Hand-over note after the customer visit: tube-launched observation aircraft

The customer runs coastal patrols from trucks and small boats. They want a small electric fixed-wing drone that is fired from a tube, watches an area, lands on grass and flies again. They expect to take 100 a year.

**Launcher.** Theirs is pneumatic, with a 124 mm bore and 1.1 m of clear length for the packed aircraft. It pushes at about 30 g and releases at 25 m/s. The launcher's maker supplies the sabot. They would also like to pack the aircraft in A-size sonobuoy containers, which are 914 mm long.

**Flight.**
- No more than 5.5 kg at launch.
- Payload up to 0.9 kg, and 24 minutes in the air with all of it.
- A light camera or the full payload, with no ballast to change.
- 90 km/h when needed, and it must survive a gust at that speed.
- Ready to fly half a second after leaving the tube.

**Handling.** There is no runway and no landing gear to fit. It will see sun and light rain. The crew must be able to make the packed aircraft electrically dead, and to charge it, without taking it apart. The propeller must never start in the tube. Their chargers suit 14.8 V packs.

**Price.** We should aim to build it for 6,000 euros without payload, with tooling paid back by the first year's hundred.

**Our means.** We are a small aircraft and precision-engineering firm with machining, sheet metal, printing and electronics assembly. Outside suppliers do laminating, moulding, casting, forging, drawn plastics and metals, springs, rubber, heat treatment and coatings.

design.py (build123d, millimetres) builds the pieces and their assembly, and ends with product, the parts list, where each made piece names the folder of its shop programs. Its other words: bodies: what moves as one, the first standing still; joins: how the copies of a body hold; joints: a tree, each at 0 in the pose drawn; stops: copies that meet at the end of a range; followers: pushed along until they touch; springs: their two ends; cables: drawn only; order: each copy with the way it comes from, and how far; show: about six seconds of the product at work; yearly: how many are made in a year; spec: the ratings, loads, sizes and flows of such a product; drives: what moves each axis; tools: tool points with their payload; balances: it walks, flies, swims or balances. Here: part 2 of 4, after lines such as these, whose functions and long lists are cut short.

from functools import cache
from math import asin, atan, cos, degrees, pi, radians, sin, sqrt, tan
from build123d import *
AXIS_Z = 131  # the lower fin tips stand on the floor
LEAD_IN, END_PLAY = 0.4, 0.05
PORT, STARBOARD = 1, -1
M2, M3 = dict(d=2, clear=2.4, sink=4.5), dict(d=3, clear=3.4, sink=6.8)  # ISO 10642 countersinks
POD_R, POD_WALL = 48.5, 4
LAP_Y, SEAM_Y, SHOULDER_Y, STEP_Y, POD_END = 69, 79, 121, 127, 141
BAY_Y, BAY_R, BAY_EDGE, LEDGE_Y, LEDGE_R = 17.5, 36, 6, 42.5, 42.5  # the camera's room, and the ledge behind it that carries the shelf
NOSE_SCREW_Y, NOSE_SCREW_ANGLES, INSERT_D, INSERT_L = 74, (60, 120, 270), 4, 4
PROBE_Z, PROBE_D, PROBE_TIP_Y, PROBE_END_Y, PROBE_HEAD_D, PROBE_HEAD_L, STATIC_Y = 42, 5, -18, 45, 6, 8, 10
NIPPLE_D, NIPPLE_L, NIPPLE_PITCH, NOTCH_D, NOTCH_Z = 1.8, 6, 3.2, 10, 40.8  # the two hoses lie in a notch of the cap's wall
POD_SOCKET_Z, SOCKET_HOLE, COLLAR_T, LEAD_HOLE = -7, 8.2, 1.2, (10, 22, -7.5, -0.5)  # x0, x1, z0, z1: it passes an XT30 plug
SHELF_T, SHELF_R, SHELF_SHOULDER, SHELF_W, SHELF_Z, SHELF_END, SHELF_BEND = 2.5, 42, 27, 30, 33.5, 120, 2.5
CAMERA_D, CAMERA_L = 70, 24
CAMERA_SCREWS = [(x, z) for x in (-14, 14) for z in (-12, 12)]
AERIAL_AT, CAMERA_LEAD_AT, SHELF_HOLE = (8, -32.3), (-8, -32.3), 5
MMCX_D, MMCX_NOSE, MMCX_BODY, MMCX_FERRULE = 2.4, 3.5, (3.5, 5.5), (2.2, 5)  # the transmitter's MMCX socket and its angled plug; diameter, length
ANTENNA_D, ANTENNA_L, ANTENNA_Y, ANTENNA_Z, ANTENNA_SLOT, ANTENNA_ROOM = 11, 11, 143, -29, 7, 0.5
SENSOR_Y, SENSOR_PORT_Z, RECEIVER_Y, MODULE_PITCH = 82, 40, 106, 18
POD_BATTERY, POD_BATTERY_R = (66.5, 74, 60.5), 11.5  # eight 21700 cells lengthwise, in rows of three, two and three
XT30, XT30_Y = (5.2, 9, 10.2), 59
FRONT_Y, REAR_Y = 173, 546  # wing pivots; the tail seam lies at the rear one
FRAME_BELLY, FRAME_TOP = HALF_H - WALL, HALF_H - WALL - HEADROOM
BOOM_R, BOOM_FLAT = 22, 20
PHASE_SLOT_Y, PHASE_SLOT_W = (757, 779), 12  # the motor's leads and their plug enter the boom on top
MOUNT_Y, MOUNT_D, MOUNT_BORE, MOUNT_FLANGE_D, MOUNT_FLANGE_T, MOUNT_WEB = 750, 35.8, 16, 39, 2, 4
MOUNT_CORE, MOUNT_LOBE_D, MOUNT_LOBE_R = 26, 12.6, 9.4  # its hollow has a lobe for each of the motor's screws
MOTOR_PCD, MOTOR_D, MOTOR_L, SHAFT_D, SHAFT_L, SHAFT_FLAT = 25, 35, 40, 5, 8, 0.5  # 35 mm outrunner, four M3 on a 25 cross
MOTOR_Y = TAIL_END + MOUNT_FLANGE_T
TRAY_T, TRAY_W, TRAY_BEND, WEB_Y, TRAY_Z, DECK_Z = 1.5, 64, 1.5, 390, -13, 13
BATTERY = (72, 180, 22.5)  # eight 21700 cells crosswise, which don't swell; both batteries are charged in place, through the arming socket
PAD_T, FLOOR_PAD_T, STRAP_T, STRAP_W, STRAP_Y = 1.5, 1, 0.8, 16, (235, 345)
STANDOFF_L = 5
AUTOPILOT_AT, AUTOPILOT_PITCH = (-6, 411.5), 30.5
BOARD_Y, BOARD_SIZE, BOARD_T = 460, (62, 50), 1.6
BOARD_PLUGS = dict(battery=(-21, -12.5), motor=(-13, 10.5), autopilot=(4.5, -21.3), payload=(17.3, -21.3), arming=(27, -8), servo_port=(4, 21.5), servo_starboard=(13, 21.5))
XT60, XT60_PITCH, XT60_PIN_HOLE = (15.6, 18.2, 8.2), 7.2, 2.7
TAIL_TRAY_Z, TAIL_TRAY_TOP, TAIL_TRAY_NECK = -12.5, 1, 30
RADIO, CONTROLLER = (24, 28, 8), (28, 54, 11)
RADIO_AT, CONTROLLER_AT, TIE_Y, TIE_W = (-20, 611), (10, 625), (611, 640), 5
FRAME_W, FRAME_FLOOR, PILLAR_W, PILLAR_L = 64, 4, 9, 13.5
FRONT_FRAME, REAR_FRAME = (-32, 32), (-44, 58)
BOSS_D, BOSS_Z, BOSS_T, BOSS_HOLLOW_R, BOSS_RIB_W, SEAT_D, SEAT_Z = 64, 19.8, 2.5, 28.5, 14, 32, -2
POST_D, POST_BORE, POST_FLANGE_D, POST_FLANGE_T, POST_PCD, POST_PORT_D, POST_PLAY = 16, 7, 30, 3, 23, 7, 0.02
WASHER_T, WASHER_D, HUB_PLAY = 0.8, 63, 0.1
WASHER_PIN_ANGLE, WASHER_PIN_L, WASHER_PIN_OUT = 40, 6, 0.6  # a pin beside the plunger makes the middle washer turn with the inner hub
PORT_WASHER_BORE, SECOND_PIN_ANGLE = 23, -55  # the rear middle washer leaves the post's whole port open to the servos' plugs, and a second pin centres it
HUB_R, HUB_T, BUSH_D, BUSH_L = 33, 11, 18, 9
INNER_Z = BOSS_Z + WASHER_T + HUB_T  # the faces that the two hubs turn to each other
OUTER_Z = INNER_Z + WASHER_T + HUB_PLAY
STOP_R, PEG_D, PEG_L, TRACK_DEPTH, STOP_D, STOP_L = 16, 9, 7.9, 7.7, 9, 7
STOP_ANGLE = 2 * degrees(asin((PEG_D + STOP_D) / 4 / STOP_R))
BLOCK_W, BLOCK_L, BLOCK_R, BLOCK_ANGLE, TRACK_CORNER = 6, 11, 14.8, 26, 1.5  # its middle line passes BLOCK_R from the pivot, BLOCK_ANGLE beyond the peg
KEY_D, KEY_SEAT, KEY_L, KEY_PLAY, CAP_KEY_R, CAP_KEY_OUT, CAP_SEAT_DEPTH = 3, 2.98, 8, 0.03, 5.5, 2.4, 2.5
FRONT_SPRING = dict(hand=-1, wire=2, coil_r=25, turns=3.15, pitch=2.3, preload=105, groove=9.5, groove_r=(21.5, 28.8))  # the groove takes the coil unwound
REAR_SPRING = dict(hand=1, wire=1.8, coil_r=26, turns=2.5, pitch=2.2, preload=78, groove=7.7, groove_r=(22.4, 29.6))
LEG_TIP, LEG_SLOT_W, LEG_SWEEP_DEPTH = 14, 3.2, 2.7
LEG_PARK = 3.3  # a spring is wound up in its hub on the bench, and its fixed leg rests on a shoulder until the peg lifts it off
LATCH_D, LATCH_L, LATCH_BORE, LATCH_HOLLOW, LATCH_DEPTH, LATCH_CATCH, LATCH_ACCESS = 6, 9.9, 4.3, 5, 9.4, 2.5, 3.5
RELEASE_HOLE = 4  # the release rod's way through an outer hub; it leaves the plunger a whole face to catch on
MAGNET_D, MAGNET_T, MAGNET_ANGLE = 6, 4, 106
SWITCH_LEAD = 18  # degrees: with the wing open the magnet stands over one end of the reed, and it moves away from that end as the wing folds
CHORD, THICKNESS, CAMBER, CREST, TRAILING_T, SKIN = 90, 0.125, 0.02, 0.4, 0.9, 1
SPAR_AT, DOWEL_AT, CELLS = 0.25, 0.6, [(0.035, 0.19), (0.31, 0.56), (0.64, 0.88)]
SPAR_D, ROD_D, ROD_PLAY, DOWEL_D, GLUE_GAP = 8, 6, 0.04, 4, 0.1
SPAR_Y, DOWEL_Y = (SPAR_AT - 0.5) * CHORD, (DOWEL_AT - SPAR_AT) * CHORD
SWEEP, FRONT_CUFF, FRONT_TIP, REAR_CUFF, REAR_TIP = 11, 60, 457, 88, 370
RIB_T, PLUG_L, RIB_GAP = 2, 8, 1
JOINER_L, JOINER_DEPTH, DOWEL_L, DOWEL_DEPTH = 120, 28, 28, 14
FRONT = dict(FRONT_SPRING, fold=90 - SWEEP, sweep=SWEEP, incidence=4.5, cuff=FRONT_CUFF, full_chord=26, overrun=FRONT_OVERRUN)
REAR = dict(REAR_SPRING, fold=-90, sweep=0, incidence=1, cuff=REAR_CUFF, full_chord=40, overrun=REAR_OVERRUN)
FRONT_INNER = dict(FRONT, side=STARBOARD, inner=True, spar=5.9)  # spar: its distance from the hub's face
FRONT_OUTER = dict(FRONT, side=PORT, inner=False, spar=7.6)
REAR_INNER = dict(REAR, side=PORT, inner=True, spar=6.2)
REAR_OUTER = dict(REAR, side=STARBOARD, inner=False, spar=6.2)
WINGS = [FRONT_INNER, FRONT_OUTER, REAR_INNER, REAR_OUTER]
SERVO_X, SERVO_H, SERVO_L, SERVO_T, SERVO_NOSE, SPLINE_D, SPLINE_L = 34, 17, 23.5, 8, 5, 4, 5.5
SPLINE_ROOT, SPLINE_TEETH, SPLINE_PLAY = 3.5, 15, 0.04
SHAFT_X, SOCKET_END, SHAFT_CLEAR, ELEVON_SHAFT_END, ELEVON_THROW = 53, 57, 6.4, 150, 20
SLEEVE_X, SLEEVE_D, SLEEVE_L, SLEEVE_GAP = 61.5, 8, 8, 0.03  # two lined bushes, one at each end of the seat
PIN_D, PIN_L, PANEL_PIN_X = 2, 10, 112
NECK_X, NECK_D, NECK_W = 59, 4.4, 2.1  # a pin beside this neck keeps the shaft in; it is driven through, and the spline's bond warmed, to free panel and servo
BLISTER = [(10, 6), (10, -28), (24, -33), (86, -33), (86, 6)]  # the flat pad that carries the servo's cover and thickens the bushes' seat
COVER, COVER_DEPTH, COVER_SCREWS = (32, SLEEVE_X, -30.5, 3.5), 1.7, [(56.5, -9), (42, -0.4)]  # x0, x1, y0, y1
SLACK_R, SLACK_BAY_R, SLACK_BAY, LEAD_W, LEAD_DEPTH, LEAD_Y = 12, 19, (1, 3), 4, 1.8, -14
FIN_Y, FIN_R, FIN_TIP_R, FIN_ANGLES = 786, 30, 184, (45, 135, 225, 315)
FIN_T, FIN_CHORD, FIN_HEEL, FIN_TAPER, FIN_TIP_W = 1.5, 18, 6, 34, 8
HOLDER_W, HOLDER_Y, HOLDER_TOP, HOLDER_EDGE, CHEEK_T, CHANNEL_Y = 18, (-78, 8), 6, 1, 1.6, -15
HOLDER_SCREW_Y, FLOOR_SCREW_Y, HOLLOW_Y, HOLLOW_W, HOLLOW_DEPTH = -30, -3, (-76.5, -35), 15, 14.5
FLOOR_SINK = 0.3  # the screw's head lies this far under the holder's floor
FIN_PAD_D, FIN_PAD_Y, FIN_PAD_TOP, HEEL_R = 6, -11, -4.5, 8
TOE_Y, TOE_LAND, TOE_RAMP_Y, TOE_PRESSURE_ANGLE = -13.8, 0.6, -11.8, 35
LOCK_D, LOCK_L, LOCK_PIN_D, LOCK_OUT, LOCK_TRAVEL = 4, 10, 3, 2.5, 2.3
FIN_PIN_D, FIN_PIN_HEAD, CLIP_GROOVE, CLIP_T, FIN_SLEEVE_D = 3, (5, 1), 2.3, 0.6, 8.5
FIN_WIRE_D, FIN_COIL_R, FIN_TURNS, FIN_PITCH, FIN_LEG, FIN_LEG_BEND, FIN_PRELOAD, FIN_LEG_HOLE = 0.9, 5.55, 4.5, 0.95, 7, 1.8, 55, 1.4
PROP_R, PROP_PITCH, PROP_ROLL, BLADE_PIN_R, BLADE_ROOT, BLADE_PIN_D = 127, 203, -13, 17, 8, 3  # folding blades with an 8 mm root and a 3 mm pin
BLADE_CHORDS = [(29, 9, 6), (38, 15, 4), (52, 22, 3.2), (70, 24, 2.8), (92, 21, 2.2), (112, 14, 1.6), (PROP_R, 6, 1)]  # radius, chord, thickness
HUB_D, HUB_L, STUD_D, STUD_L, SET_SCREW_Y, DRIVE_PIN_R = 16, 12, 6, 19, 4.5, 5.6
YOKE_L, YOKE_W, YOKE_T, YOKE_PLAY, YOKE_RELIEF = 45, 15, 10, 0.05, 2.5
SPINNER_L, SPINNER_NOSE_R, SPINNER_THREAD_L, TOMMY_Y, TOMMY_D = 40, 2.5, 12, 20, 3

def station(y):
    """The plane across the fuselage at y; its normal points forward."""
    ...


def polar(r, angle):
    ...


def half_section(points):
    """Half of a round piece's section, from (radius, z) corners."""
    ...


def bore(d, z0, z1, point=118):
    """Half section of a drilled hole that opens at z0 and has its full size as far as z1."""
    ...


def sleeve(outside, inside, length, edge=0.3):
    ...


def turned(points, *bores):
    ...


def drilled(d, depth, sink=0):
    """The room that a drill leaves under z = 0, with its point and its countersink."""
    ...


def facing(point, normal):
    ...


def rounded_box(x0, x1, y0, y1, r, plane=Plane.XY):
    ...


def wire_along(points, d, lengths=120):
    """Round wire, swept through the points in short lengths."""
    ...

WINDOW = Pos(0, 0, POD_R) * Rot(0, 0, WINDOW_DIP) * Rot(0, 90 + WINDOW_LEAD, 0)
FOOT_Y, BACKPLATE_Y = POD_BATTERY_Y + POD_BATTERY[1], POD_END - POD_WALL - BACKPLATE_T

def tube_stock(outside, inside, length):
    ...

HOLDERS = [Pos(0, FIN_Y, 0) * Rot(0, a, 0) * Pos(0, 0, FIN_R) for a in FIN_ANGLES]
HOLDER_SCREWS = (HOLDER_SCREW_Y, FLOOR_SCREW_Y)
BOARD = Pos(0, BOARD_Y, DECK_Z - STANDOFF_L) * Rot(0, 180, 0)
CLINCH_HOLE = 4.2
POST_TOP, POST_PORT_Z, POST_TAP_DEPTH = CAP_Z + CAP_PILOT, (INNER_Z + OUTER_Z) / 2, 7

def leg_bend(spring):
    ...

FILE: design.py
def wing_spring_line(spring):
    """The wire's middle: a leg beside the peg, the coil, and a leg in the hub's slot. hand is 1 for a right-hand coil."""
    steps, sweep, rise, knee = round(spring["turns"] * 24), 360 * spring["turns"], spring["pitch"] * spring["turns"], leg_bend(spring)
    r = spring["coil_r"]
    leg = [Vector(LEG_TIP + (r - knee - LEG_TIP) * k / 4, knee) for k in range(4)]
    leg += [Vector(r - knee, 0) + Vector(polar(knee, a)) for a in range(90, 0, -15)]
    points = [Vector(p.X, -p.Y).rotate(Axis.Z, 90) for p in leg]
    points += [Vector(*polar(r, 90 + sweep * k / steps), rise * k / steps) for k in range(steps + 1)]
    points += [p.rotate(Axis.Z, 90 + sweep) + Vector(0, 0, rise) for p in leg[::-1]]
    return [Vector(spring["hand"] * p.X, p.Y, p.Z) for p in points]


@cache
def make_front_wing_spring():
    return wire_along(wing_spring_line(FRONT_SPRING), FRONT_SPRING["wire"])


@cache
def make_rear_wing_spring():
    return wire_along(wing_spring_line(REAR_SPRING), REAR_SPRING["wire"])


# Wings

def camber(s):
    return CHORD * CAMBER * (s * (2 * CREST - s) / CREST ** 2 if s < CREST else (1 - s) * (1 + s - 2 * CREST) / (1 - CREST) ** 2)


def skin(s, side, inset=0.0):
    """A point of the upper (1) or lower (-1) skin at the share s of the chord, from the spar's centre: a NACA four-digit section."""
    def point(u):
        half = 5 * THICKNESS * CHORD * (0.2969 * sqrt(u) - 0.126 * u - 0.3516 * u ** 2 + 0.2843 * u ** 3 - 0.1036 * u ** 4) + TRAILING_T / 2 * u
        return Vector((u - SPAR_AT) * CHORD, camber(u) - camber(SPAR_AT) + side * half)
    way = (point(s + 0.001) - point(s)).normalized()
    return point(s) + Vector(way.Y, -way.X) * side * inset


def aerofoil(plane=Plane.XY):
    shares = [(1 - cos(pi * k / 20)) / 2 for k in range(21)]
    with BuildSketch(plane) as sketch:
        with BuildLine():
            curve = Spline(*[skin(s, 1) for s in shares[:0:-1]], *[skin(s, -1) for s in shares])
            Line(curve @ 1, curve @ 0)
        make_face()
    return sketch.sketch


def cells(chosen, gap=0.0, plane=Plane.XY):
    """The hollows between the skins and webs, or the plugs that fill them."""
    with BuildSketch(plane) as sketch:
        for s0, s1 in chosen:
            shares = [s0 + gap / CHORD + (s1 - s0 - 2 * gap / CHORD) * k / 5 for k in range(6)]
            with BuildLine():
                upper = Spline(*[skin(s, 1, SKIN + gap) for s in shares[::-1]])
                lower = Spline(*[skin(s, -1, SKIN + gap) for s in shares])
                Line(upper @ 1, lower @ 0)
                Line(lower @ 1, upper @ 0)
            make_face()
    return sketch.sketch


DOWEL_PLACE = (DOWEL_Y, camber(DOWEL_AT) - camber(SPAR_AT))


def wing_section(plane=Plane.XY):
    with BuildSketch(plane) as sketch:
        add(aerofoil())
        add(cells(CELLS), mode=Mode.SUBTRACT)
        Circle(SPAR_D / 2 + GLUE_GAP, mode=Mode.SUBTRACT)
        with Locations(DOWEL_PLACE):
            Circle(DOWEL_D / 2 + GLUE_GAP, mode=Mode.SUBTRACT)
    return sketch.sketch


def front_panel(side):
    """Its tip is cut parallel to the fuselage."""
    with BuildPart() as part:
        extrude(wing_section(Plane.YZ.offset(side * FRONT_CUFF)), FRONT_TIP, dir=(side, 0, 0))
        split(bisect_by=Plane((side * FRONT_TIP, 0, 0), z_dir=(side * cos(radians(SWEEP)), -sin(radians(SWEEP)), 0)), keep=Keep.BOTTOM)
    return part.part


REAR_ROOT, REAR_SPAR_END = REAR_CUFF + RIB_GAP, REAR_TIP - 2 * RIB_T


def rear_panel(side):
    with BuildPart() as part:
        extrude(wing_section(Plane.YZ.offset(side * (REAR_ROOT + RIB_T))), REAR_TIP - REAR_ROOT - 2 * RIB_T, dir=(side, 0, 0))
        with Locations((side * PANEL_PIN_X, 0, 0)):
            Cylinder(PIN_D / 2, CHORD, mode=Mode.SUBTRACT)
    return part.part


def make_port_front_panel():
    return front_panel(PORT)


def make_starboard_front_panel():
    return front_panel(STARBOARD)


def make_port_rear_panel():
    return rear_panel(PORT)


def make_starboard_rear_panel():
    return rear_panel(STARBOARD)


def end_rib(hand, rake, spar_hole):
    """A plate that closes a panel's end, with plugs for two of its cells. It lies on z = 0; rake leans the section against it."""
    section = Plane(Pos(0, 0, RIB_T) * Rot(0, rake, 0))
    with BuildPart() as part:
        extrude(aerofoil(section), CHORD, both=True)
        Box(3 * CHORD, CHORD, RIB_T, align=(Align.CENTER, Align.CENTER, Align.MIN), mode=Mode.INTERSECT)
        for cell in CELLS[:2]:
            extrude(cells([cell], 2 * GLUE_GAP, section.offset(PLUG_L + (sum(cell) / 2 - SPAR_AT) * CHORD * tan(radians(rake)))), -3 * PLUG_L)
        split(bisect_by=Plane.XY)
        if spar_hole:
            Cylinder(SPAR_D / 2 + GLUE_GAP, 4 * RIB_T, mode=Mode.SUBTRACT)
        if hand < 0:
            mirror(about=Plane.YZ, mode=Mode.REPLACE)
    return part.part


def make_starboard_tip_cap():
    return end_rib(1, -SWEEP, False)


def make_port_tip_cap():
    return end_rib(-1, -SWEEP, False)


def make_starboard_elevon_tip():
    return end_rib(1, 0, False)


def make_port_elevon_tip():
    return end_rib(-1, 0, False)


def make_right_end_rib():
    return end_rib(1, 0, True)


def make_left_end_rib():
    return end_rib(-1, 0, True)


JOINER = [(0, 0), (ROD_D / 2 - 0.5, 0), ((ROD_D - ROD_PLAY) / 2, 0.5), ((ROD_D - ROD_PLAY) / 2, JOINER_L - 0.5), (ROD_D / 2 - 0.5, JOINER_L), (0, JOINER_L)]
JOURNAL_R, NECK = (ROD_D - ROD_PLAY) / 2, (NECK_X - NECK_W / 2, NECK_X + NECK_W / 2)
ELEVON_SHAFT = [(0, SHAFT_X), (JOURNAL_R - 0.3, SHAFT_X), (JOURNAL_R, SHAFT_X + 0.3), (JOURNAL_R, NECK[0]), (NECK_D / 2, NECK[0]), (NECK_D / 2, NECK[1]), (JOURNAL_R, NECK[1]),
                (JOURNAL_R, ELEVON_SHAFT_END - 0.5), (ROD_D / 2 - 0.5, ELEVON_SHAFT_END), (0, ELEVON_SHAFT_END)]


def cross_pinned(points):
    with BuildPart() as part:
        add(turned(points))
        with BuildSketch(Plane.YZ), Locations((0, PANEL_PIN_X)):
            Circle(PIN_D / 2)
        extrude(amount=SPAR_D, both=True, mode=Mode.SUBTRACT)
    return part.part


def make_wing_joiner():
    return turned(JOINER)


def serration(play=0.0):
    return [polar(((SPLINE_ROOT if k % 2 else SPLINE_D) - play) / 2, 180 * k / SPLINE_TEETH) for k in range(2 * SPLINE_TEETH)]


def make_elevon_shaft():
    """Its end is bonded on the servo's output with epoxy, which cures with servo and panel at neutral and leaves the spline no play."""
    with BuildPart() as part:
        add(cross_pinned(ELEVON_SHAFT))
        revolve(half_section(bore(SPLINE_ROOT - 0.1, SHAFT_X, SOCKET_END + 0.2)), Axis.Z, mode=Mode.SUBTRACT)
        with BuildSketch(Plane.XY.offset(SHAFT_X)):
            Polygon(*serration(), align=None)
        extrude(amount=SOCKET_END - SHAFT_X - 0.3, mode=Mode.SUBTRACT)
    return part.part


def make_rear_spar():
    return cross_pinned([(ROD_D / 2, REAR_ROOT), (SPAR_D / 2, REAR_ROOT), (SPAR_D / 2, REAR_SPAR_END), (ROD_D / 2, REAR_SPAR_END)])


# Root fittings. In their own frame the span runs along +x, the face toward the other hub lies on z = 0, and the spring groove opens upward.

def section_plane(wing, x=0):
    """Where the aerofoil lies across a fitting; the starboard ones are drawn upside down."""
    return Plane((x, SPAR_Y, wing["spar"]), x_dir=(0, cos(radians(wing["incidence"])), -wing["side"] * sin(radians(wing["incidence"]))), z_dir=(wing["side"], 0, 0))


def cuff_plan(wing):
    with BuildSketch() as sketch:
        half = [(0, HUB_R - 2), (wing["full_chord"], CHORD / 2 + 0.5), (wing["cuff"], CHORD / 2 + 0.5)]
        Polygon(*[(x, -y) for x, y in half], *half[::-1], align=None)
    return sketch.sketch


def blister_plan():
    with BuildSketch() as sketch:
        Polygon(*BLISTER, align=None)
        fillet(sketch.vertices(), 4)
    return sketch.sketch


def opening_way(wing):
    """1 if the peg runs anticlockwise in the hub as the wing opens."""
    return 1 if wing["fold"] > 0 else -1


def arc_slot(start, size, width):
    with BuildSketch() as sketch:
        with BuildLine(mode=Mode.PRIVATE) as arc:
            CenterArc((0, 0), STOP_R, start, size)
        SlotArc(arc.line.edge(), width)
    return sketch.sketch


def spring_groove(wing):
    """Ring groove for the coil, and the slot that takes the spring's moving leg."""
    way, (inside, outside) = opening_way(wing), wing["groove_r"]
    with BuildSketch() as sketch:
        Circle(outside)
        Circle(inside, mode=Mode.SUBTRACT)
        with Locations(Rot(0, 0, wing["fold"] + way * 360 * wing["turns"]) * Pos(STOP_R + 2, way * (PEG_D + LEG_SLOT_W) / 2)):
            SlotOverall(STOP_R, LEG_SLOT_W)
        fillet(sketch.vertices().filter_by(lambda v: abs(Vector(v).length - inside) < 0.01 and abs(v.Y) > 0.01), 1.5)
    return sketch.sketch


BLOCK_FACE = PEG_D / 2 - STOP_R * sin(radians(BLOCK_ANGLE))
BLOCK_SEAT = Rot(0, 0, REAR["fold"] - BLOCK_ANGLE) * Pos(BLOCK_R, -BLOCK_FACE - BLOCK_L)  # the middle of the track's flat end; y points to the peg


def peg_track(wing):
    """The arc in which the peg runs up to the stop pad. Its end is round in a front hub and flat in a rear one."""
    if wing["fold"] > 0:
        return arc_slot(0, wing["fold"] + STOP_ANGLE, PEG_D + 0.1)
    with BuildSketch() as sketch:
        add(arc_slot(0, -180, PEG_D + 0.1))
        with Locations(BLOCK_SEAT):
            Rectangle(2 * BLOCK_R, HUB_R, align=(Align.CENTER, Align.MAX), mode=Mode.SUBTRACT)
        fillet(sketch.vertices().filter_by(lambda v: abs(Plane(BLOCK_SEAT).to_local_coords(Vector(v)).Y) < 0.01), TRACK_CORNER)
    return sketch.sketch


def leg_sweep(wing):
    """The shallow sector that the spring's fixed leg crosses as the wing folds. Its far edge is the shoulder on which the leg is parked."""
    fold, way = wing["fold"], opening_way(wing)
    edge = -way * (leg_bend(wing) + wing["wire"])
    shoulder = [Vector(r, -way * LEG_PARK).rotate(Axis.Z, fold) for r in (HUB_R, 0)]
    with BuildSketch() as sketch:
        Polygon((0, edge), (HUB_R, edge), polar(2 * HUB_R, fold / 2), *shoulder, align=None)
        Circle(wing["coil_r"], mode=Mode.INTERSECT)
        Circle(STOP_R - PEG_D / 2 - 0.05, mode=Mode.SUBTRACT)
        fillet(sketch.vertices().filter_by(lambda v: abs(v.Y - edge) < 0.01), LEG_SLOT_W / 2)
    return sketch.sketch


def latch_place(wing):
    return polar(STOP_R, wing["fold"] + 180)


def latch_hole(wing):
    """The plunger's bore in an inner hub, or the arc that it drops into in an outer one."""
    if not wing["inner"]:
        return arc_slot(wing["fold"] + 180, opening_way(wing) * wing["overrun"], LATCH_D + 0.1)
    with BuildSketch() as sketch, Locations(latch_place(wing)):
        Circle(LATCH_D / 2)
    return sketch.sketch


def washer_pin_places(wing):
    angles = [WASHER_PIN_ANGLE] if wing["fold"] > 0 else [WASHER_PIN_ANGLE, SECOND_PIN_ANGLE]
    return [facing((*polar(STOP_R, wing["fold"] + 180 - opening_way(wing) * angle), 0), (0, 0, -1)) for angle in angles]


STOP_PLACE = Pos(*polar(STOP_R, FRONT["fold"] + STOP_ANGLE), HUB_T - TRACK_DEPTH)
BLOCK_PLACE = BLOCK_SEAT * Pos(0, 0, HUB_T - TRACK_DEPTH + STOP_L / 2) * Rot(-90, 0, 0)
WASHER_PIN_DEPTH = WASHER_PIN_L - WASHER_PIN_OUT + 0.8
MAGNET_PLACE = polar(STOP_R, FRONT["fold"] + MAGNET_ANGLE)


def root_fitting(wing):
    with BuildPart() as part:
        extrude(aerofoil(section_plane(wing, wing["cuff"])), wing["cuff"], dir=(-1, 0, 0))
        extrude(cuff_plan(wing), 2 * HUB_T, both=True, mode=Mode.INTERSECT)
        Cylinder(HUB_R, 4 * HUB_T, mode=Mode.SUBTRACT)
        Cylinder(HUB_R, HUB_T, align=(Align.CENTER, Align.CENTER, Align.MIN))
        if wing["fold"] < 0:
            extrude(blister_plan(), wing["spar"])
        with Locations((0, 0, HUB_T)):
            add(drilled(BUSH_D, HUB_T, BUSH_D + 2 * LEAD_IN), mode=Mode.SUBTRACT)
        for pocket, depth in ((spring_groove(wing), wing["groove"]), (peg_track(wing), TRACK_DEPTH), (leg_sweep(wing), LEG_SWEEP_DEPTH)):
            extrude(Pos(0, 0, HUB_T) * pocket, depth, dir=(0, 0, -1), mode=Mode.SUBTRACT)
        rim = wing["groove_r"][1]
        revolve(half_section([(rim - LEAD_IN, HUB_T - 2 * LEAD_IN), (rim + LEAD_IN, HUB_T), (rim - LEAD_IN, HUB_T)]), Axis.Z, mode=Mode.SUBTRACT)
        extrude(latch_hole(wing), LATCH_DEPTH if wing["inner"] else LATCH_CATCH, dir=(0, 0, 1), mode=Mode.SUBTRACT)
        if wing["inner"]:
            with Locations(*washer_pin_places(wing)):
                add(drilled(KEY_SEAT, WASHER_PIN_DEPTH), mode=Mode.SUBTRACT)
        else:
            with Locations((*latch_place(wing), HUB_T)):
                add(drilled(RELEASE_HOLE, HUB_T), mode=Mode.SUBTRACT)
    return part.part


def front_root(wing):
    end = section_plane(wing, FRONT_CUFF)
    with BuildPart() as part:
        add(root_fitting(wing))
        for place, d, depth in (((0, 0), ROD_D, JOINER_DEPTH), (DOWEL_PLACE, DOWEL_D, DOWEL_DEPTH)):
            with Locations(facing(end.from_local_coords(place), (1, 0, 0))):
                add(drilled(d, depth + 0.5, d + 2 * LEAD_IN), mode=Mode.SUBTRACT)
        if wing["inner"]:
            with BuildSketch(Plane.XY.offset(HUB_T)), Locations(MAGNET_PLACE):
                Circle(MAGNET_D / 2 + GLUE_GAP / 2)
            extrude(amount=-MAGNET_T - GLUE_GAP, mode=Mode.SUBTRACT)
    return part.part


def servo_pocket():
    return rounded_box(SERVO_X - 0.05, SERVO_X + SERVO_H + 0.05, SPAR_Y - SERVO_NOSE - 0.05, SPAR_Y - SERVO_NOSE + SERVO_L + 0.05, 1.6)


def output_pocket():
    return rounded_box(SERVO_X + SERVO_H - 4, SOCKET_END, SPAR_Y - SERVO_NOSE - 0.05, SPAR_Y + SERVO_NOSE, 1.6)


def lead_way():
    """The slack chamber round the post, the bay in which the lead swings as the wing folds, and the channel to the servo.
    The bay ends where the plunger of the stowed wings rests on the hub's face."""
    x0, y1 = SLACK_BAY
    with BuildSketch() as sketch:
        Circle(SLACK_BAY_R)
        with Locations((x0, y1)):
            Rectangle(HUB_R, HUB_R, align=(Align.MIN, Align.MAX), mode=Mode.INTERSECT)
        fillet(sketch.vertices().filter_by(lambda v: Vector(v).length > SLACK_R and (abs(v.X - x0) < 0.01 or abs(v.Y - y1) < 0.01)), 2)
        Circle(SLACK_R)
        with Locations((SLACK_R / 2, LEAD_Y)):
            Rectangle(SERVO_X + 4 - SLACK_R / 2, LEAD_W, align=(Align.MIN, Align.CENTER))
    return sketch.sketch


COVER_TAP_DEPTH = 6
SHAFT_PIN = facing((NECK_X, SPAR_Y + (NECK_D + PIN_D) / 2 + END_PLAY, COVER_DEPTH), (0, 0, -1))


def rear_root(wing):
    with BuildPart() as part:
        add(root_fitting(wing))
        extrude(rounded_box(*COVER, 3), COVER_DEPTH, mode=Mode.SUBTRACT)
        extrude(servo_pocket() + output_pocket(), wing["spar"] + SERVO_T / 2, mode=Mode.SUBTRACT)
        extrude(lead_way(), LEAD_DEPTH, mode=Mode.SUBTRACT)
        with Locations(facing((REAR_CUFF, SPAR_Y, wing["spar"]), (1, 0, 0))):
            add(drilled(SLEEVE_D + SLEEVE_GAP, REAR_CUFF - SLEEVE_X + 0.5), mode=Mode.SUBTRACT)
            add(drilled(SHAFT_CLEAR, REAR_CUFF - SOCKET_END + 1), mode=Mode.SUBTRACT)
        with Locations(SHAFT_PIN):
            add(drilled(PIN_D, HUB_T + 1), mode=Mode.SUBTRACT)
        with Locations(*[facing((x, y, COVER_DEPTH), (0, 0, -1)) for x, y in COVER_SCREWS]):
            add(drilled(M2["d"], COVER_TAP_DEPTH), mode=Mode.SUBTRACT)
    return part.part


@cache
def make_starboard_front_root():
    return front_root(FRONT_INNER)


@cache
def make_port_front_root():
    return front_root(FRONT_OUTER)


@cache
def make_port_rear_root():
    return rear_root(REAR_INNER)


@cache
def make_starboard_rear_root():
    return rear_root(REAR_OUTER)


COVER_SUNK = 0.1


def make_servo_cover():
    """Its pad clamps the servo in the pocket."""
    x0, x1, y0, y1 = COVER
    with BuildPart() as part:
        extrude(rounded_box(x0 + 0.2, x1 - 0.2, y0 + 0.2, y1 - 0.2, 3, Plane.XY.offset(COVER_SUNK)), COVER_DEPTH - COVER_SUNK)
        pad = rounded_box(SERVO_X + 4, SERVO_X + SERVO_H - 1, SPAR_Y - SERVO_NOSE + 1, SPAR_Y - SERVO_NOSE + SERVO_L - 1, 2, Plane.XY.offset(COVER_DEPTH))
        extrude(pad, REAR_INNER["spar"] - SERVO_T / 2 - COVER_DEPTH)
        with Locations((x0, LEAD_Y, 0)):
            Box(8, LEAD_W, 4 * COVER_DEPTH, mode=Mode.SUBTRACT)
        with Locations(*[facing((x, y, COVER_SUNK), (0, 0, -1)) for x, y in COVER_SCREWS]):
            add(drilled(M2["clear"], COVER_DEPTH, M2["sink"]), mode=Mode.SUBTRACT)
    return part.part


# Fins

FIN_LEG_PLACE = (FIN_LEG_BEND + 0.2, FIN_COIL_R)


def toe_ramp(x):
    """The point at x of the ramp that touches the round nose of the lock's pin."""
    r, angle = LOCK_PIN_D / 2, radians(TOE_PRESSURE_ANGLE)
    return x, ((x - (CHANNEL_Y + LOCK_OUT - r)) * cos(angle) - r) / sin(angle)


def fin_outline():
    """x aft and y outward from the pin. The flat edge behind the toe lies on the pad when the fin is open, and the toe under the lock's pin."""
    lead, tip = FIN_HEEL - FIN_CHORD, FIN_TIP_R - FIN_R
    middle = FIN_HEEL - FIN_CHORD / 2
    with BuildSketch() as sketch:
        with BuildLine():
            heel = CenterArc((FIN_HEEL - HEEL_R, FIN_PAD_TOP + HEEL_R), HEEL_R, -90, 90)
            Polyline((lead, tip - FIN_TAPER), toe_ramp(lead), toe_ramp(TOE_Y), (TOE_Y, toe_ramp(TOE_Y)[1] - TOE_LAND), (TOE_RAMP_Y, FIN_PAD_TOP), heel @ 0)
            Line(heel @ 1, (FIN_HEEL, tip - FIN_TAPER))
            TangentArc((FIN_HEEL, tip - FIN_TAPER), (middle + FIN_TIP_W / 2, tip), tangent=(0, 1))
            Line((middle + FIN_TIP_W / 2, tip), (middle - FIN_TIP_W / 2, tip))
            TangentArc((lead, tip - FIN_TAPER), (middle - FIN_TIP_W / 2, tip), tangent=(0, 1))
        make_face()
        fillet(sketch.vertices().group_by(Axis.Y)[-1], 3)
    return sketch.sketch


@cache
def make_fin():
    with BuildPart() as part:
        with BuildSketch():
            add(fin_outline())
            Circle(FIN_PIN_D / 2, mode=Mode.SUBTRACT)
            with Locations(FIN_LEG_PLACE):
                Circle(FIN_LEG_HOLE / 2, mode=Mode.SUBTRACT)
        extrude(amount=FIN_T)
    return part.part


HOLDER_BASE, HOLDER_SEAT = BOOM_FLAT - FIN_R, HOLDER_TOP - 3
LOCK, LOCK_DEPTH = facing((0, CHANNEL_Y, 0), (0, 1, 0)), LOCK_L + 0.6
FIN_PAD_L = FIN_PAD_TOP - HOLDER_BASE


def holder_plan():
    return rounded_box(-HOLDER_W / 2, HOLDER_W / 2, *HOLDER_Y, 2)


def holder_channel():
    return rounded_box(CHEEK_T - HOLDER_W / 2, HOLDER_W / 2 - CHEEK_T, CHANNEL_Y, 3 * HOLDER_Y[1], 3.5)


def holder_hollow():
    return rounded_box(-HOLLOW_W / 2, HOLLOW_W / 2, *HOLLOW_Y, 3.5)


@cache
def make_fin_holder():
    with BuildPart() as part:
        extrude(Pos(0, 0, HOLDER_BASE) * holder_plan(), HOLDER_TOP - HOLDER_BASE)
        chamfer(part.edges().group_by(Axis.Z)[-1], HOLDER_EDGE)
        extrude(Pos(0, 0, -FIN_HEEL) * holder_channel(), 2 * FIN_CHORD, mode=Mode.SUBTRACT)
        extrude(Pos(0, 0, HOLDER_BASE) * holder_hollow(), HOLLOW_DEPTH, mode=Mode.SUBTRACT)
        with Locations((0, HOLDER_SCREW_Y, HOLDER_TOP)):
            CounterBoreHole(M3["clear"] / 2, 3, HOLDER_TOP - HOLDER_SEAT)
        with Locations((0, FLOOR_SCREW_Y, -FIN_HEEL)):
            add(drilled(M3["clear"], FIN_HEEL, M3["sink"] + 2 * FLOOR_SINK), mode=Mode.SUBTRACT)
        with Locations((0, FIN_PAD_Y, -FIN_HEEL)):
            add(drilled(FIN_PAD_D + GLUE_GAP, FIN_HEEL), mode=Mode.SUBTRACT)
        with Locations(LOCK):
            add(drilled(LOCK_D + GLUE_GAP, LOCK_DEPTH), mode=Mode.SUBTRACT)
        with BuildSketch(Plane.YZ):
            Circle(FIN_PIN_D / 2)
        extrude(amount=HOLDER_W, both=True, mode=Mode.SUBTRACT)
    return part.part


@cache
def make_fin_pad():
    with BuildPart() as part:
        with BuildSketch():
            Circle(FIN_PAD_D / 2)
        extrude(amount=FIN_PAD_L)
    return part.part


CLIP_Z = HOLDER_W + 0.1
FIN_PIN = [(0, -FIN_PIN_HEAD[1]), (FIN_PIN_HEAD[0] / 2, -FIN_PIN_HEAD[1]), (FIN_PIN_HEAD[0] / 2, 0), (FIN_PIN_D / 2 - 0.02, 0), (FIN_PIN_D / 2 - 0.02, CLIP_Z), (CLIP_GROOVE / 2, CLIP_Z),
           (CLIP_GROOVE / 2, CLIP_Z + CLIP_T + 0.05), (FIN_PIN_D / 2 - 0.02, CLIP_Z + CLIP_T + 0.05), (FIN_PIN_D / 2 - 0.02, CLIP_Z + 1.7), (FIN_PIN_D / 2 - 0.3, CLIP_Z + 2), (0, CLIP_Z + 2)]  # groove for DIN 6799 2.3
FIN_SLEEVE = sleeve(FIN_SLEEVE_D, FIN_PIN_D + 0.1, (HOLDER_W - FIN_T) / 2 - CHEEK_T - 2 * END_PLAY)


def make_fin_pin():
    return turned(FIN_PIN)


def make_fin_sleeve():
    return turned(FIN_SLEEVE)


def fin_spring_line():
    """The wire's middle: a leg on the holder's floor, the coil round the pin, and a leg through the fin."""
    x0, steps, sweep = HOLDER_W / 2 - CHEEK_T - FIN_WIRE_D / 2 - 0.05, round(FIN_TURNS * 16), 360 * FIN_TURNS
    x1 = x0 - FIN_PITCH * FIN_TURNS
    points = [Vector(x0, FIN_LEG * k / 4, -FIN_COIL_R) for k in range(4, 0, -1)]
    points += [Vector(x0 + (x1 - x0) * k / steps, *polar(FIN_COIL_R, -90 - sweep * k / steps)) for k in range(steps + 1)]
    points += [Vector(x1 - FIN_LEG_BEND + polar(FIN_LEG_BEND, a)[0], polar(FIN_LEG_BEND, a)[1], FIN_COIL_R) for a in (22.5, 45, 67.5, 90)]
    return points + [Vector(x1 - FIN_LEG_BEND - FIN_T * k / 3, FIN_LEG_BEND, FIN_COIL_R) for k in (1, 2, 3)]


@cache
def make_fin_spring():
    return wire_along(fin_spring_line(), FIN_WIRE_D)


# Motor mount and propeller; z runs aft in the round pieces

MOUNT_L = MOTOR_Y - MOUNT_Y
MOUNT = [(MOUNT_BORE / 2, -MOUNT_L), (MOUNT_D / 2 - 1, -MOUNT_L), (MOUNT_D / 2, 1 - MOUNT_L), (MOUNT_D / 2, -MOUNT_FLANGE_T),
         (MOUNT_FLANGE_D / 2, -MOUNT_FLANGE_T), (MOUNT_FLANGE_D / 2, 0), (MOUNT_BORE / 2, 0)]
MOTOR_SCREWS = [polar(MOTOR_PCD / 2, a) for a in (0, 90, 180, 270)]
MOUNT_TAPS = [facing((*polar(MOUNT_D / 2, a), FIN_Y + y - MOTOR_Y), (*polar(1, a), 0)) for a in FIN_ANGLES for y in HOLDER_SCREWS]


def mount_hollow():
    with BuildSketch() as sketch:
        Circle(MOUNT_CORE / 2)
        with PolarLocations(MOUNT_LOBE_R, len(MOTOR_SCREWS)):
            Circle(MOUNT_LOBE_D / 2)
    return sketch.sketch


def mount_slot():
    return rounded_box(-PHASE_SLOT_W / 2, PHASE_SLOT_W / 2, -MOUNT_D, 0, 1)

def make_motor_mount():
    with BuildPart() as part:
        add(turned(MOUNT))
        extrude(Pos(0, 0, -MOUNT_L) * mount_hollow(), MOUNT_L - MOUNT_WEB, mode=Mode.SUBTRACT)
        extrude(Pos(0, 0, -MOUNT_L) * mount_slot(), PHASE_SLOT_Y[1] - MOUNT_Y, mode=Mode.SUBTRACT)
        with Locations(*MOTOR_SCREWS):
            add(drilled(M3["clear"], MOUNT_WEB + 1), mode=Mode.SUBTRACT)
        with Locations(*MOUNT_TAPS):
            add(drilled(M3["d"], (MOUNT_D - MOUNT_CORE) / 2 + 1), mode=Mode.SUBTRACT)
    return part.part


HUB_BORE_L, DRIVE_PIN_DEPTH, STUD_RELIEF = SHAFT_L + 1, 4.5, (6, 8)
PROP_HUB = [(0, 0), (HUB_D / 2 - LEAD_IN, 0), (HUB_D / 2, LEAD_IN), (HUB_D / 2, HUB_L), (STUD_D / 2, HUB_L), (STUD_D / 2, HUB_L + STUD_RELIEF[0]), (STUD_D / 2 - 0.65, HUB_L + STUD_RELIEF[0]),
            (STUD_D / 2 - 0.65, HUB_L + STUD_RELIEF[1]), (STUD_D / 2, HUB_L + STUD_RELIEF[1]), (STUD_D / 2, HUB_L + STUD_L - 0.7), (STUD_D / 2 - 0.7, HUB_L + STUD_L), (0, HUB_L + STUD_L)]


def make_propeller_hub():
    with BuildPart() as part:
        add(turned(PROP_HUB, bore(SHAFT_D, 0, HUB_BORE_L)))
        with Locations(*[facing((side * HUB_D / 2, 0, SET_SCREW_Y), (side, 0, 0)) for side in (-1, 1)]):
            add(drilled(M3["d"], HUB_D / 2 - 1), mode=Mode.SUBTRACT)
        with Locations((0, DRIVE_PIN_R, HUB_L)):
            add(drilled(PIN_D, DRIVE_PIN_DEPTH), mode=Mode.SUBTRACT)
    return part.part


def yoke_outline():
    """Each fork has two reliefs, so that the blade's square root can land on its floor."""
    floor, half = BLADE_PIN_R - BLADE_ROOT / 2 - YOKE_PLAY, BLADE_ROOT / 2 + YOKE_PLAY
    with BuildSketch() as sketch:
        RectangleRounded(YOKE_L, YOKE_W, 2)
        with Locations(*[(side * (floor + YOKE_L / 2), 0) for side in (-1, 1)]):
            Rectangle(YOKE_L, 2 * half, mode=Mode.SUBTRACT)
        with Locations(*[(side * floor, way * (half - YOKE_RELIEF / 2 - 0.1)) for side in (-1, 1) for way in (-1, 1)]):
            Circle(YOKE_RELIEF / 2 + 0.1, mode=Mode.SUBTRACT)
    return sketch.sketch


def make_propeller_yoke():
    with BuildPart() as part:
        with BuildSketch():
            add(yoke_outline())
            Circle(STUD_D / 2 + 0.05, mode=Mode.SUBTRACT)
            with Locations((0, DRIVE_PIN_R)):
                Circle(PIN_D / 2 + 0.05, mode=Mode.SUBTRACT)
        extrude(amount=YOKE_T)
        with BuildSketch(Plane.XZ), Locations((-BLADE_PIN_R, YOKE_T / 2), (BLADE_PIN_R, YOKE_T / 2)):
            Circle(BLADE_PIN_D / 2 + 0.05)
        extrude(amount=YOKE_W, both=True, mode=Mode.SUBTRACT)
    return part.part


def spinner_section():
    with BuildSketch(Plane.XZ) as sketch:
        with BuildLine():
            Polyline((0, SPINNER_L), (0, 0), (HUB_D / 2, 0), (HUB_D / 2, SPINNER_THREAD_L))
            flank = TangentArc((HUB_D / 2, SPINNER_THREAD_L), (SPINNER_NOSE_R, SPINNER_L - 1.5), tangent=(0, 1))
            RadiusArc(flank @ 1, (0, SPINNER_L), -SPINNER_NOSE_R - 0.5)
        make_face()
    return sketch.sketch


def make_spinner():
    with BuildPart() as part:
        revolve(spinner_section(), Axis.Z)
        revolve(half_section(bore(STUD_D, 0, SPINNER_THREAD_L + 2)), Axis.Z, mode=Mode.SUBTRACT)
        with BuildSketch(Plane.YZ), Locations((0, TOMMY_Y)):
            Circle(TOMMY_D / 2)
        extrude(amount=HUB_D, both=True, mode=Mode.SUBTRACT)
    return part.part


# Standard parts

def screw(points, key, depth):
    top = max(z for _, z in points)
    with BuildPart() as part:
        add(turned(points))
        with BuildSketch(Plane.XY.offset(top)):
            RegularPolygon(key / 2, 6, major_radius=False)
        extrude(amount=-depth, mode=Mode.SUBTRACT)
    return part.part


def shank(d, length):
    return [(d / 2, 0.12 * d - length), (0.38 * d, -length), (0, -length)]


@cache
def cap_screw(length):
    return screw([(0, 3), (2.5, 3), (2.75, 2.7), (2.75, 0), (1.5, 0)] + shank(3, length), 2.5, 1.6)


@cache
def button_screw(length):
    return screw([(0, 1.65), (1.3, 1.65), (2.6, 0.66), (2.85, 0.25), (2.85, 0), (1.5, 0)] + shank(3, length), 2, 1)


@cache
def sunk_screw(d, length):
    return screw([(0, 0), (1.12 * d, 0), (d / 2, -0.62 * d)] + shank(d, length), 0.65 * d, 0.44 * d)


def set_screw(length):
    return screw([(0, 0), (1.5, 0)] + shank(3, length), 1.5, 1.5)


@cache
def dowel(d, length):
    return turned([(0, 0), (0.4 * d, 0), (d / 2, 0.1 * d), (d / 2, length - 0.1 * d), (0.4 * d, length), (0, length)])


def clinch_nut():
    return turned([(1.5, -0.9), (CLINCH_HOLE / 2, -0.9), (CLINCH_HOLE / 2, 0), (3.15, 0), (3.15, 1.5), (1.5, 1.5)])


def insert():
    return turned([(1.5, 0), (INSERT_D / 2, 0), (INSERT_D / 2, -INSERT_L), (1.5, -INSERT_L)])


def panel_nut():
    with BuildPart() as part:
        with BuildSketch():
            RegularPolygon(6.5, 6, major_radius=False)
            Circle(4, mode=Mode.SUBTRACT)
        extrude(amount=4)
        add(turned([(0, 0), (6.5, 0), (7.6, 0.8), (7.6, 3.2), (6.5, 4), (0, 4)]), mode=Mode.INTERSECT)
    return part.part


def lock_nut():
    with BuildPart() as part:
        with BuildSketch():
            RegularPolygon(2.75, 6, major_radius=False)
        extrude(amount=4)
        add(turned([(1.5, 0), (2.75, 0), (3.2, 0.34), (3.2, 2.06), (2.6, 2.4), (2.6, 3.6), (2.2, 4), (1.5, 4)]), mode=Mode.INTERSECT)
    return part.part


def spring_pin():
    return tube_stock(PIN_D, 1.2, PIN_L)


def e_clip():
    with BuildPart() as part:
        with BuildSketch():
            Circle(3)
            Circle(CLIP_GROOVE / 2, mode=Mode.SUBTRACT)
            Polygon((0, -0.97), (3, -1.3), (3, 1.3), (0, 0.97), align=None, mode=Mode.SUBTRACT)
        extrude(amount=CLIP_T)
    return part.part



def block(width, length, height, r=2, holes=(), hole_depth=4):
    with BuildPart() as part:
        with BuildSketch():
            RectangleRounded(width, length, r)
        extrude(amount=height)
        if holes:
            with BuildSketch(), Locations(*holes):
                Circle(M3["d"] / 2)
            extrude(amount=hole_depth, mode=Mode.SUBTRACT)
    return part.part


MODULE_HOLES = [(-MODULE_PITCH / 2, 0), (MODULE_PITCH / 2, 0)]


def make_receiver():
    with BuildPart() as part:
        add(block(28, 28, 5, 3, MODULE_HOLES, 4.5))
        extrude(rounded_box(-9, 9, -9, 9, 2, Plane.XY.offset(5)), 4)
    return part.part


NIPPLES = [(-NIPPLE_PITCH / 2, 0), (NIPPLE_PITCH / 2, 0)]


def make_airspeed_sensor():
    with BuildPart() as part:
        add(block(26, 16, 5, 2, MODULE_HOLES, 4.5))
        extrude(rounded_box(-6, 6, -6, 6, 1, Plane.XY.offset(5)), 4)
        with BuildSketch(station(-6)), Locations((0, SENSOR_PORT_Z - SHELF_Z)), Locations(*NIPPLES):
            Circle(NIPPLE_D / 2)
        extrude(amount=NIPPLE_L)
    return part.part


def make_probe():
    """The pitot hole is in its tip, and a ring of static holes lies in the clean flow along its shank."""
    head, tip = PROBE_TIP_Y + PROBE_HEAD_L, PROBE_TIP_Y
    with BuildPart() as part:
        add(turned([(0, tip), (PROBE_HEAD_D / 2 - 1, tip), (PROBE_HEAD_D / 2, tip + 1), (PROBE_HEAD_D / 2, tip + 3), (PROBE_D / 2, head), (PROBE_D / 2, PROBE_END_Y), (0, PROBE_END_Y)],
                   bore(1.6, tip, head)))
        with Locations(*[facing((*polar(PROBE_D / 2, a), STATIC_Y), (*polar(1, a), 0)) for a in (45, 135, 225, 315)]):
            add(drilled(0.8, 0.8), mode=Mode.SUBTRACT)
        with BuildSketch(Plane.XY.offset(PROBE_END_Y)), Locations(*NIPPLES):
            Circle(NIPPLE_D / 2 - 0.02)
        extrude(amount=NIPPLE_L)
    return part.part


def make_camera():
    r, front = CAMERA_D / 2, LEDGE_Y - CAMERA_L
    with BuildPart() as part:
        add(turned([(0, front), (r - BAY_EDGE, front), (r, front + BAY_EDGE), (r, LEDGE_Y), (0, LEDGE_Y)]))
        add(WINDOW * turned([(0, r - 0.4), (5, r - 1), (7, r), (7, POD_R), (0, POD_R)]), mode=Mode.SUBTRACT)
        with BuildSketch(Plane.XY.offset(LEDGE_Y)), Locations((AERIAL_AT[0], -AERIAL_AT[1])):
            Circle(MMCX_D / 2)
        extrude(amount=-MMCX_NOSE - 0.5, mode=Mode.SUBTRACT)
        with BuildSketch(Plane.XY.offset(LEDGE_Y)), Locations(*CAMERA_SCREWS):
            Circle(M3["d"] / 2)
        extrude(amount=-6, mode=Mode.SUBTRACT)
    return part.part


FERRULE_Z = MMCX_BODY[1] - MMCX_BODY[0] / 2


def make_antenna_plug():
    (body_d, body_l), (ferrule_d, ferrule_l) = MMCX_BODY, MMCX_FERRULE
    with BuildPart() as part:
        add(turned([(0, -MMCX_NOSE), (MMCX_D / 2 + 0.01, -MMCX_NOSE), (MMCX_D / 2 + 0.01, 0), (body_d / 2, 0), (body_d / 2, body_l), (0, body_l)]))
        with BuildSketch(Plane.YZ), Locations((0, FERRULE_Z)):
            Circle(ferrule_d / 2)
        extrude(amount=ferrule_l)
    return part.part


def make_video_antenna():
    with BuildPart() as part:
        Cylinder(ANTENNA_D / 2, ANTENNA_L)
        chamfer(part.edges().filter_by(GeomType.CIRCLE), LEAD_IN)
    return part.part


def plug_block(width, height, length, nose, wall=1):
    """A plug whose body lies behind y = 0, and whose nose reaches forward into its socket."""
    with BuildPart() as part:
        Box(width - 0.2, length, height - 0.2, align=(Align.CENTER, Align.MIN, Align.CENTER))
        Box(width - 2 * wall + 0.02, nose, height - 2 * wall + 0.02, align=(Align.CENTER, Align.MAX, Align.CENTER))
    return part.part


def socket_mouth(width, height, nose, wall=1):
    with BuildPart() as part:
        Box(width - 2 * wall, nose + 0.5, height - 2 * wall, align=(Align.CENTER, Align.MAX, Align.CENTER))
    return part.part


def socket_block(width, height, length, nose, wall=1):
    with BuildPart() as part:
        Box(width, length, height, align=(Align.CENTER, Align.MAX, Align.CENTER))
        add(socket_mouth(width, height, nose, wall), mode=Mode.SUBTRACT)
    return part.part


POD_BATTERY_SOCKET, XT30_NOSE = Pos((POD_BATTERY[0] + XT30[0]) / 2, XT30_Y, 0), 5.5


def make_pod_battery():
    width, length, height = POD_BATTERY
    with BuildPart() as part:
        extrude(rounded_box(-width / 2, width / 2, -height / 2, height / 2, POD_BATTERY_R, station(FOOT_Y)), length)
        add(POD_BATTERY_SOCKET * socket_block(XT30[0], XT30[2], XT30[1], XT30_NOSE))
    return part.part


SOCKET_L, PLUG_D = 11, 5.5


def make_panel_socket():
    return turned([(0, -SOCKET_L), (4, -SOCKET_L), (4, 0), (5, 0), (5, 2), (PLUG_D / 2, 2), (PLUG_D / 2, -6), (0, -6)])


def panel_plug(d, length):
    return turned([(0, -5.5), (PLUG_D / 2 - 0.3, -5.5), (PLUG_D / 2 + 0.01, -5), (PLUG_D / 2 + 0.01, 2), (d / 2, 2), (d / 2, length + 1), (d / 2 - 1, length + 2), (0, length + 2)])


def make_battery():
    width, length, height = BATTERY
    with BuildPart() as part:
        extrude(rounded_box(-width / 2, width / 2, 0, height, 4, Plane.XZ), length)
        chamfer(part.edges().group_by(Axis.Y)[-1], 1)
    return part.part


def strap(outline, width):
    """A band round a closed outline, given by its (x, z) corners."""
    with BuildPart() as part:
        with BuildSketch(Plane.XZ):
            with BuildLine():
                FilletPolyline(*outline, radius=0.5, close=True)
            inside = make_face()
            offset(amount=STRAP_T)
            add(inside, mode=Mode.SUBTRACT)
        extrude(amount=width / 2, both=True)
    return part.part


BATTERY_Z = TRAY_Z + TRAY_T + FLOOR_PAD_T


def make_battery_strap():
    half, top = BATTERY[0] / 2 + 0.05, BATTERY_Z + BATTERY[2] + 0.05
    right = [(TRAY_W / 2 + 0.3, TRAY_Z - 0.05), (half - 1.2, BATTERY_Z + 1), (half, BATTERY_Z + 3.2), (half, top - 3.2), (half - 1, top - 1), (half - 3.2, top)]
    return strap(right + [(-x, z) for x, z in right[::-1]], STRAP_W)


def make_controller_strap():
    low, high = TAIL_TRAY_Z - 0.05, TAIL_TRAY_Z + TRAY_T + CONTROLLER[2] + 0.05
    right = [(TAIL_TRAY_NECK / 2 + 0.25, low - 0.1), (TAIL_TRAY_NECK / 2 + 0.25, low + 2), (CONTROLLER[0] / 2 + 0.25, high + 0.1)]
    return strap(right + [(-x, z) for x, z in right[::-1]], TIE_W)


def make_autopilot():
    """Its board floats on four silicone grommets."""
    with BuildPart() as part:
        add(Pos(0, 0, 1) * block(37, 37, 1.6, 3))
        with BuildSketch(), GridLocations(AUTOPILOT_PITCH, AUTOPILOT_PITCH, 2, 2):
            Circle(3)
        extrude(amount=3.6)
        extrude(rounded_box(-11, 11, -17, 17, 1, Plane.XY.offset(2.6)), 6)
        with BuildSketch(), GridLocations(AUTOPILOT_PITCH, AUTOPILOT_PITCH, 2, 2):
            Circle(1.6)
        extrude(amount=3.6, mode=Mode.SUBTRACT)
    return part.part


MR60, MR60_NOSE = (20, 8, 12), 6  # width, height, length
PHASE_SOCKET = Pos(0, CONTROLLER[1] / 2, MR60[1] / 2)


def make_controller():
    width, length, height = CONTROLLER
    with BuildPart() as part:
        add(block(width, length, height))
        add(PHASE_SOCKET * socket_mouth(*MR60[:2], MR60_NOSE), mode=Mode.SUBTRACT)
        with BuildSketch(Plane.XY.offset(height)), GridLocations(4, 0, 6, 1):
            Rectangle(2, length)
        extrude(amount=-3, mode=Mode.SUBTRACT)
    return part.part


def make_radio():
    with BuildPart() as part:
        add(block(*RADIO))
        with BuildSketch(station(RADIO[1] / 2)), Locations((-6, RADIO[2] / 2 + 1)):
            Circle(2)
        extrude(amount=-34)
    return part.part


def make_battery_socket():
    with BuildPart() as part:
        with Locations((0, 2 - XT60[1] / 2, XT60[2] / 2)):
            Box(*XT60)
        with Locations((0, 2 - XT60[1], XT60[2] / 2)):
            Box(13.6, 15, 6.2, mode=Mode.SUBTRACT)
    return part.part


def make_battery_plug():
    with BuildPart() as part:
        with Locations((0, 2 - XT60[1] - 4, XT60[2] / 2)):
            Box(XT60[0], 8, XT60[2] - 0.2)
        with Locations((0, 2 - XT60[1], XT60[2] / 2)):
            Box(13.62, 14, 6.22)
    return part.part


XT60_BACK, XT60_MOUTH, XT60_NOSE, XT60_SHELL = 2, 8.5, 7.4, 16  # the motor's socket, from its pins, and its plug


def make_motor_socket():
    return Pos(0, XT60_MOUTH, XT60[2] / 2) * Rot(0, 0, 180) * plug_block(XT60[0] + 0.2, XT60[2] + 0.2, XT60_BACK + XT60_MOUTH, XT60_NOSE, 1.1)


def make_motor_plug():
    return Pos(0, XT60_MOUTH, XT60[2] / 2) * Rot(0, 0, 180) * socket_block(XT60[0] - 0.2, XT60[2] - 0.2, XT60_SHELL, XT60_NOSE, 0.9)


LOCK_STEM = 5


def make_lock_body():
    r, floor = LOCK_PIN_D / 2, -LOCK_STEM - LOCK_TRAVEL
    return turned([(r + 0.03, 0), (LOCK_D / 2, 0), (LOCK_D / 2, 0.3 - LOCK_L), (LOCK_D / 2 - 0.3, -LOCK_L), (0, -LOCK_L), (0, floor), (r + 0.23, floor), (r + 0.23, -1), (r + 0.03, -1)])


def make_lock_pin():
    r = LOCK_PIN_D / 2
    with BuildPart() as part:
        with BuildSketch(Plane.XZ):
            with BuildLine():
                nose = CenterArc((0, LOCK_OUT - r), r, 0, 90)
                Polyline(nose @ 1, (0, -LOCK_STEM), (r + 0.2, -LOCK_STEM), (r + 0.2, -1), (r, -1), nose @ 0)
            make_face()
        revolve(axis=Axis.Z)
    return part.part


def make_servo_case():
    with BuildPart() as part:
        extrude(rounded_box(SERVO_X, SERVO_X + SERVO_H, -SERVO_NOSE, SERVO_L - SERVO_NOSE, 1.6), SERVO_T / 2, both=True)
        with BuildSketch(Plane.YZ.offset(SERVO_X + SERVO_H)):
            Circle(SERVO_T / 2 - 0.2)
        extrude(amount=1.5)
        with BuildSketch(Plane.YZ.offset(SERVO_X + SERVO_H - 5)):
            Circle(SPLINE_D / 2 + 0.05)
        extrude(amount=10, mode=Mode.SUBTRACT)
    return part.part


def make_servo_output():
    with BuildPart() as part:
        with BuildSketch(Plane.XY.offset(SERVO_X + SERVO_H + SPLINE_L)):
            Polygon(*serration(SPLINE_PLAY), align=None)
        extrude(amount=1.5 - SPLINE_L)
        with BuildSketch(Plane.XY.offset(SERVO_X + SERVO_H + 1.5)):
            Circle(SPLINE_D / 2)
        extrude(amount=-6.5)
    return part.part


MOTOR_BASE = 8


def make_motor_stator():
    with BuildPart() as part:
        add(turned([(SHAFT_D / 2 + 0.05, 0), (MOTOR_D / 2 - 1, 0), (MOTOR_D / 2, 1), (MOTOR_D / 2, MOTOR_BASE), (6, MOTOR_BASE), (6, MOTOR_BASE + 2), (14, MOTOR_BASE + 2),
                    (14, MOTOR_L - 7), (6, MOTOR_L - 7), (6, MOTOR_L - 4.05), (SHAFT_D / 2 + 0.05, MOTOR_L - 4.05)]))
        with BuildSketch(), Locations(*MOTOR_SCREWS):
            Circle(M3["d"] / 2)
        extrude(amount=6, mode=Mode.SUBTRACT)
    return part.part


def make_motor_rotor():
    with BuildPart() as part:
        add(turned([(0, 0), (SHAFT_D / 2, 0), (SHAFT_D / 2, MOTOR_L - 4), (14.4, MOTOR_L - 4), (14.4, MOTOR_BASE + 0.6), (MOTOR_D / 2, MOTOR_BASE + 0.6), (MOTOR_D / 2, MOTOR_L - 4),
                    (13, MOTOR_L), (SHAFT_D / 2 - 0.005, MOTOR_L), (SHAFT_D / 2 - 0.005, MOTOR_L + SHAFT_L - 0.4), (SHAFT_D / 2 - 0.4, MOTOR_L + SHAFT_L), (0, MOTOR_L + SHAFT_L)]))
        with BuildSketch(Plane.XY.offset(MOTOR_L)), PolarLocations(11, 6):
            Circle(2.5)
        extrude(amount=-4, mode=Mode.SUBTRACT)
        with Locations((SHAFT_D - SHAFT_FLAT, 0, MOTOR_L + 1)):
            Box(SHAFT_D, SHAFT_D, SHAFT_L, align=(Align.CENTER, Align.CENTER, Align.MIN), mode=Mode.SUBTRACT)
    return part.part


@cache
def make_blade():
    """x runs outward from the pin and z aft; the rounded corner lets it fold aft only."""
    half = BLADE_ROOT / 2
    with BuildPart() as part:
        with BuildSketch(Plane.XZ) as root:
            with Locations((-half, 0)):
                Rectangle(BLADE_CHORDS[0][0] - BLADE_PIN_R + half, BLADE_ROOT, align=(Align.MIN, Align.CENTER))
            fillet(root.vertices().group_by(Axis.X)[0].sort_by(Axis.Y)[-1], half - 0.02)
            chamfer(root.vertices().group_by(Axis.X)[-1], 1)
            Circle(BLADE_PIN_D / 2 + 0.05, mode=Mode.SUBTRACT)
        extrude(amount=half, both=True)
        for r, chord, thickness in BLADE_CHORDS:
            with BuildSketch(Plane.YZ.offset(r - BLADE_PIN_R - (1 if r == BLADE_CHORDS[0][0] else 0))):
                Ellipse(chord / 2, thickness / 2, rotation=-degrees(atan(PROP_PITCH / (2 * pi * r))))
        loft()
    return part.part


# Places

AIR = Pos(0, 0, AXIS_Z)
UNITS = [AIR * Pos(0, FRONT_Y, 0), AIR * Pos(0, REAR_Y, 0) * Rot(180, 0, 0)]


def hub_place(wing):
    y, way = (FRONT_Y, 1) if wing["fold"] > 0 else (REAR_Y, -1)
    return AIR * Pos(0, y, way * (INNER_Z if wing["inner"] else OUTER_Z)) * Rot(0, 0, wing["side"] * wing["sweep"])


ROOTS = [hub_place(w) * Rot(0, 90 - 90 * w["side"], 0) for w in WINGS]
PANELS = [hub_place(w) * Pos(0, SPAR_Y, w["side"] * w["spar"]) * Rot(-w["incidence"], 0, 0) for w in WINGS]
SPANS = [at * Rot(0, 90 * w["side"], 0) for at, w in zip(PANELS, WINGS)]  # z runs outward along the spar
SERVOS = [at * Pos(0, SPAR_Y, w["spar"]) for at, w in zip(ROOTS[2:], WINGS[2:])]
SPRINGS = [seat for unit, spring in zip(UNITS, (FRONT_SPRING, REAR_SPRING)) for lift in [spring["wire"] / 2 + 0.1]
           for seat in (unit * Pos(0, 0, BOSS_Z + WASHER_T + lift), unit * Pos(0, 0, OUTER_Z + HUB_T - lift) * Rot(0, 180, 0))]
WASHER_LEVELS = [(BOSS_Z, INNER_Z, OUTER_Z + HUB_T), (BOSS_Z, OUTER_Z + HUB_T)]
LATCH_FLOOR = Pos(0, -STOP_R, INNER_Z - LATCH_DEPTH)
RIGHT_RIB, LEFT_RIB = Location(Plane.YZ), Location(Plane((0, 0, 0), x_dir=(0, -1, 0), z_dir=(-1, 0, 0)))
FINS = [AIR * at for at in HOLDERS]
FIN_PINS = [at * Pos(-HOLDER_W / 2, 0, 0) * Rot(0, 90, 0) for at in FINS]
MOTOR = AIR * Pos(0, MOTOR_Y, 0) * Rot(-90, 0, 0)
ROTOR = MOTOR * Rot(0, 0, PROP_ROLL)
HUB = ROTOR * Pos(0, 0, MOTOR_L)
YOKE = HUB * Pos(0, 0, HUB_L)
BLADES = [YOKE * Rot(0, 0, a) * Pos(BLADE_PIN_R, 0, YOKE_T / 2) for a in (0, 180)]
POD_SOCKET = AIR * facing((0, POD_END, POD_SOCKET_Z), (0, 1, 0))
BATTERY_SOCKET, MOTOR_SOCKET = [AIR * BOARD * Pos(*BOARD_PLUGS[name], BOARD_T) for name in ("battery", "motor")]
CONTROLLER_PLACE = AIR * Pos(*CONTROLLER_AT, TAIL_TRAY_Z + TRAY_T)
AUTOPILOT = AIR * Pos(*AUTOPILOT_AT, DECK_Z - STANDOFF_L) * Rot(0, 180, 0)
UP, DOWN, FORWARD, AFT = (0, 0, 1), (0, 0, -1), (0, -1, 0), (0, 1, 0)
GROMMETS = [Pos(0, 0, SEAT_Z - POST_FLANGE_T - 0.5), facing((0, POST_BORE / 2 + 0.2, POST_PORT_Z), AFT)]
FRONT_SPAR_L, REAR_SPAR_L = FRONT_TIP - FRONT_CUFF - RIB_T, REAR_SPAR_END - REAR_ROOT
WING_SWITCH = (6, 14, 5)
SWITCH_PLACE = Rot(0, 0, 90 - MAGNET_ANGLE + SWITCH_LEAD) * Pos((SEAT_D / 2 + BOSS_HOLLOW_R) / 2, 0, BOSS_Z - BOSS_T - WING_SWITCH[2])
SWITCH_PLUG, SWITCH_NOSE = (5, 4, 6), 4  # width, height, length
SWITCH_SOCKET = UNITS[0] * Pos(11, FRONT_FRAME[0] + 3, FRAME_TOP - FRAME_FLOOR - SWITCH_PLUG[1] / 2) * Rot(0, 0, 90)
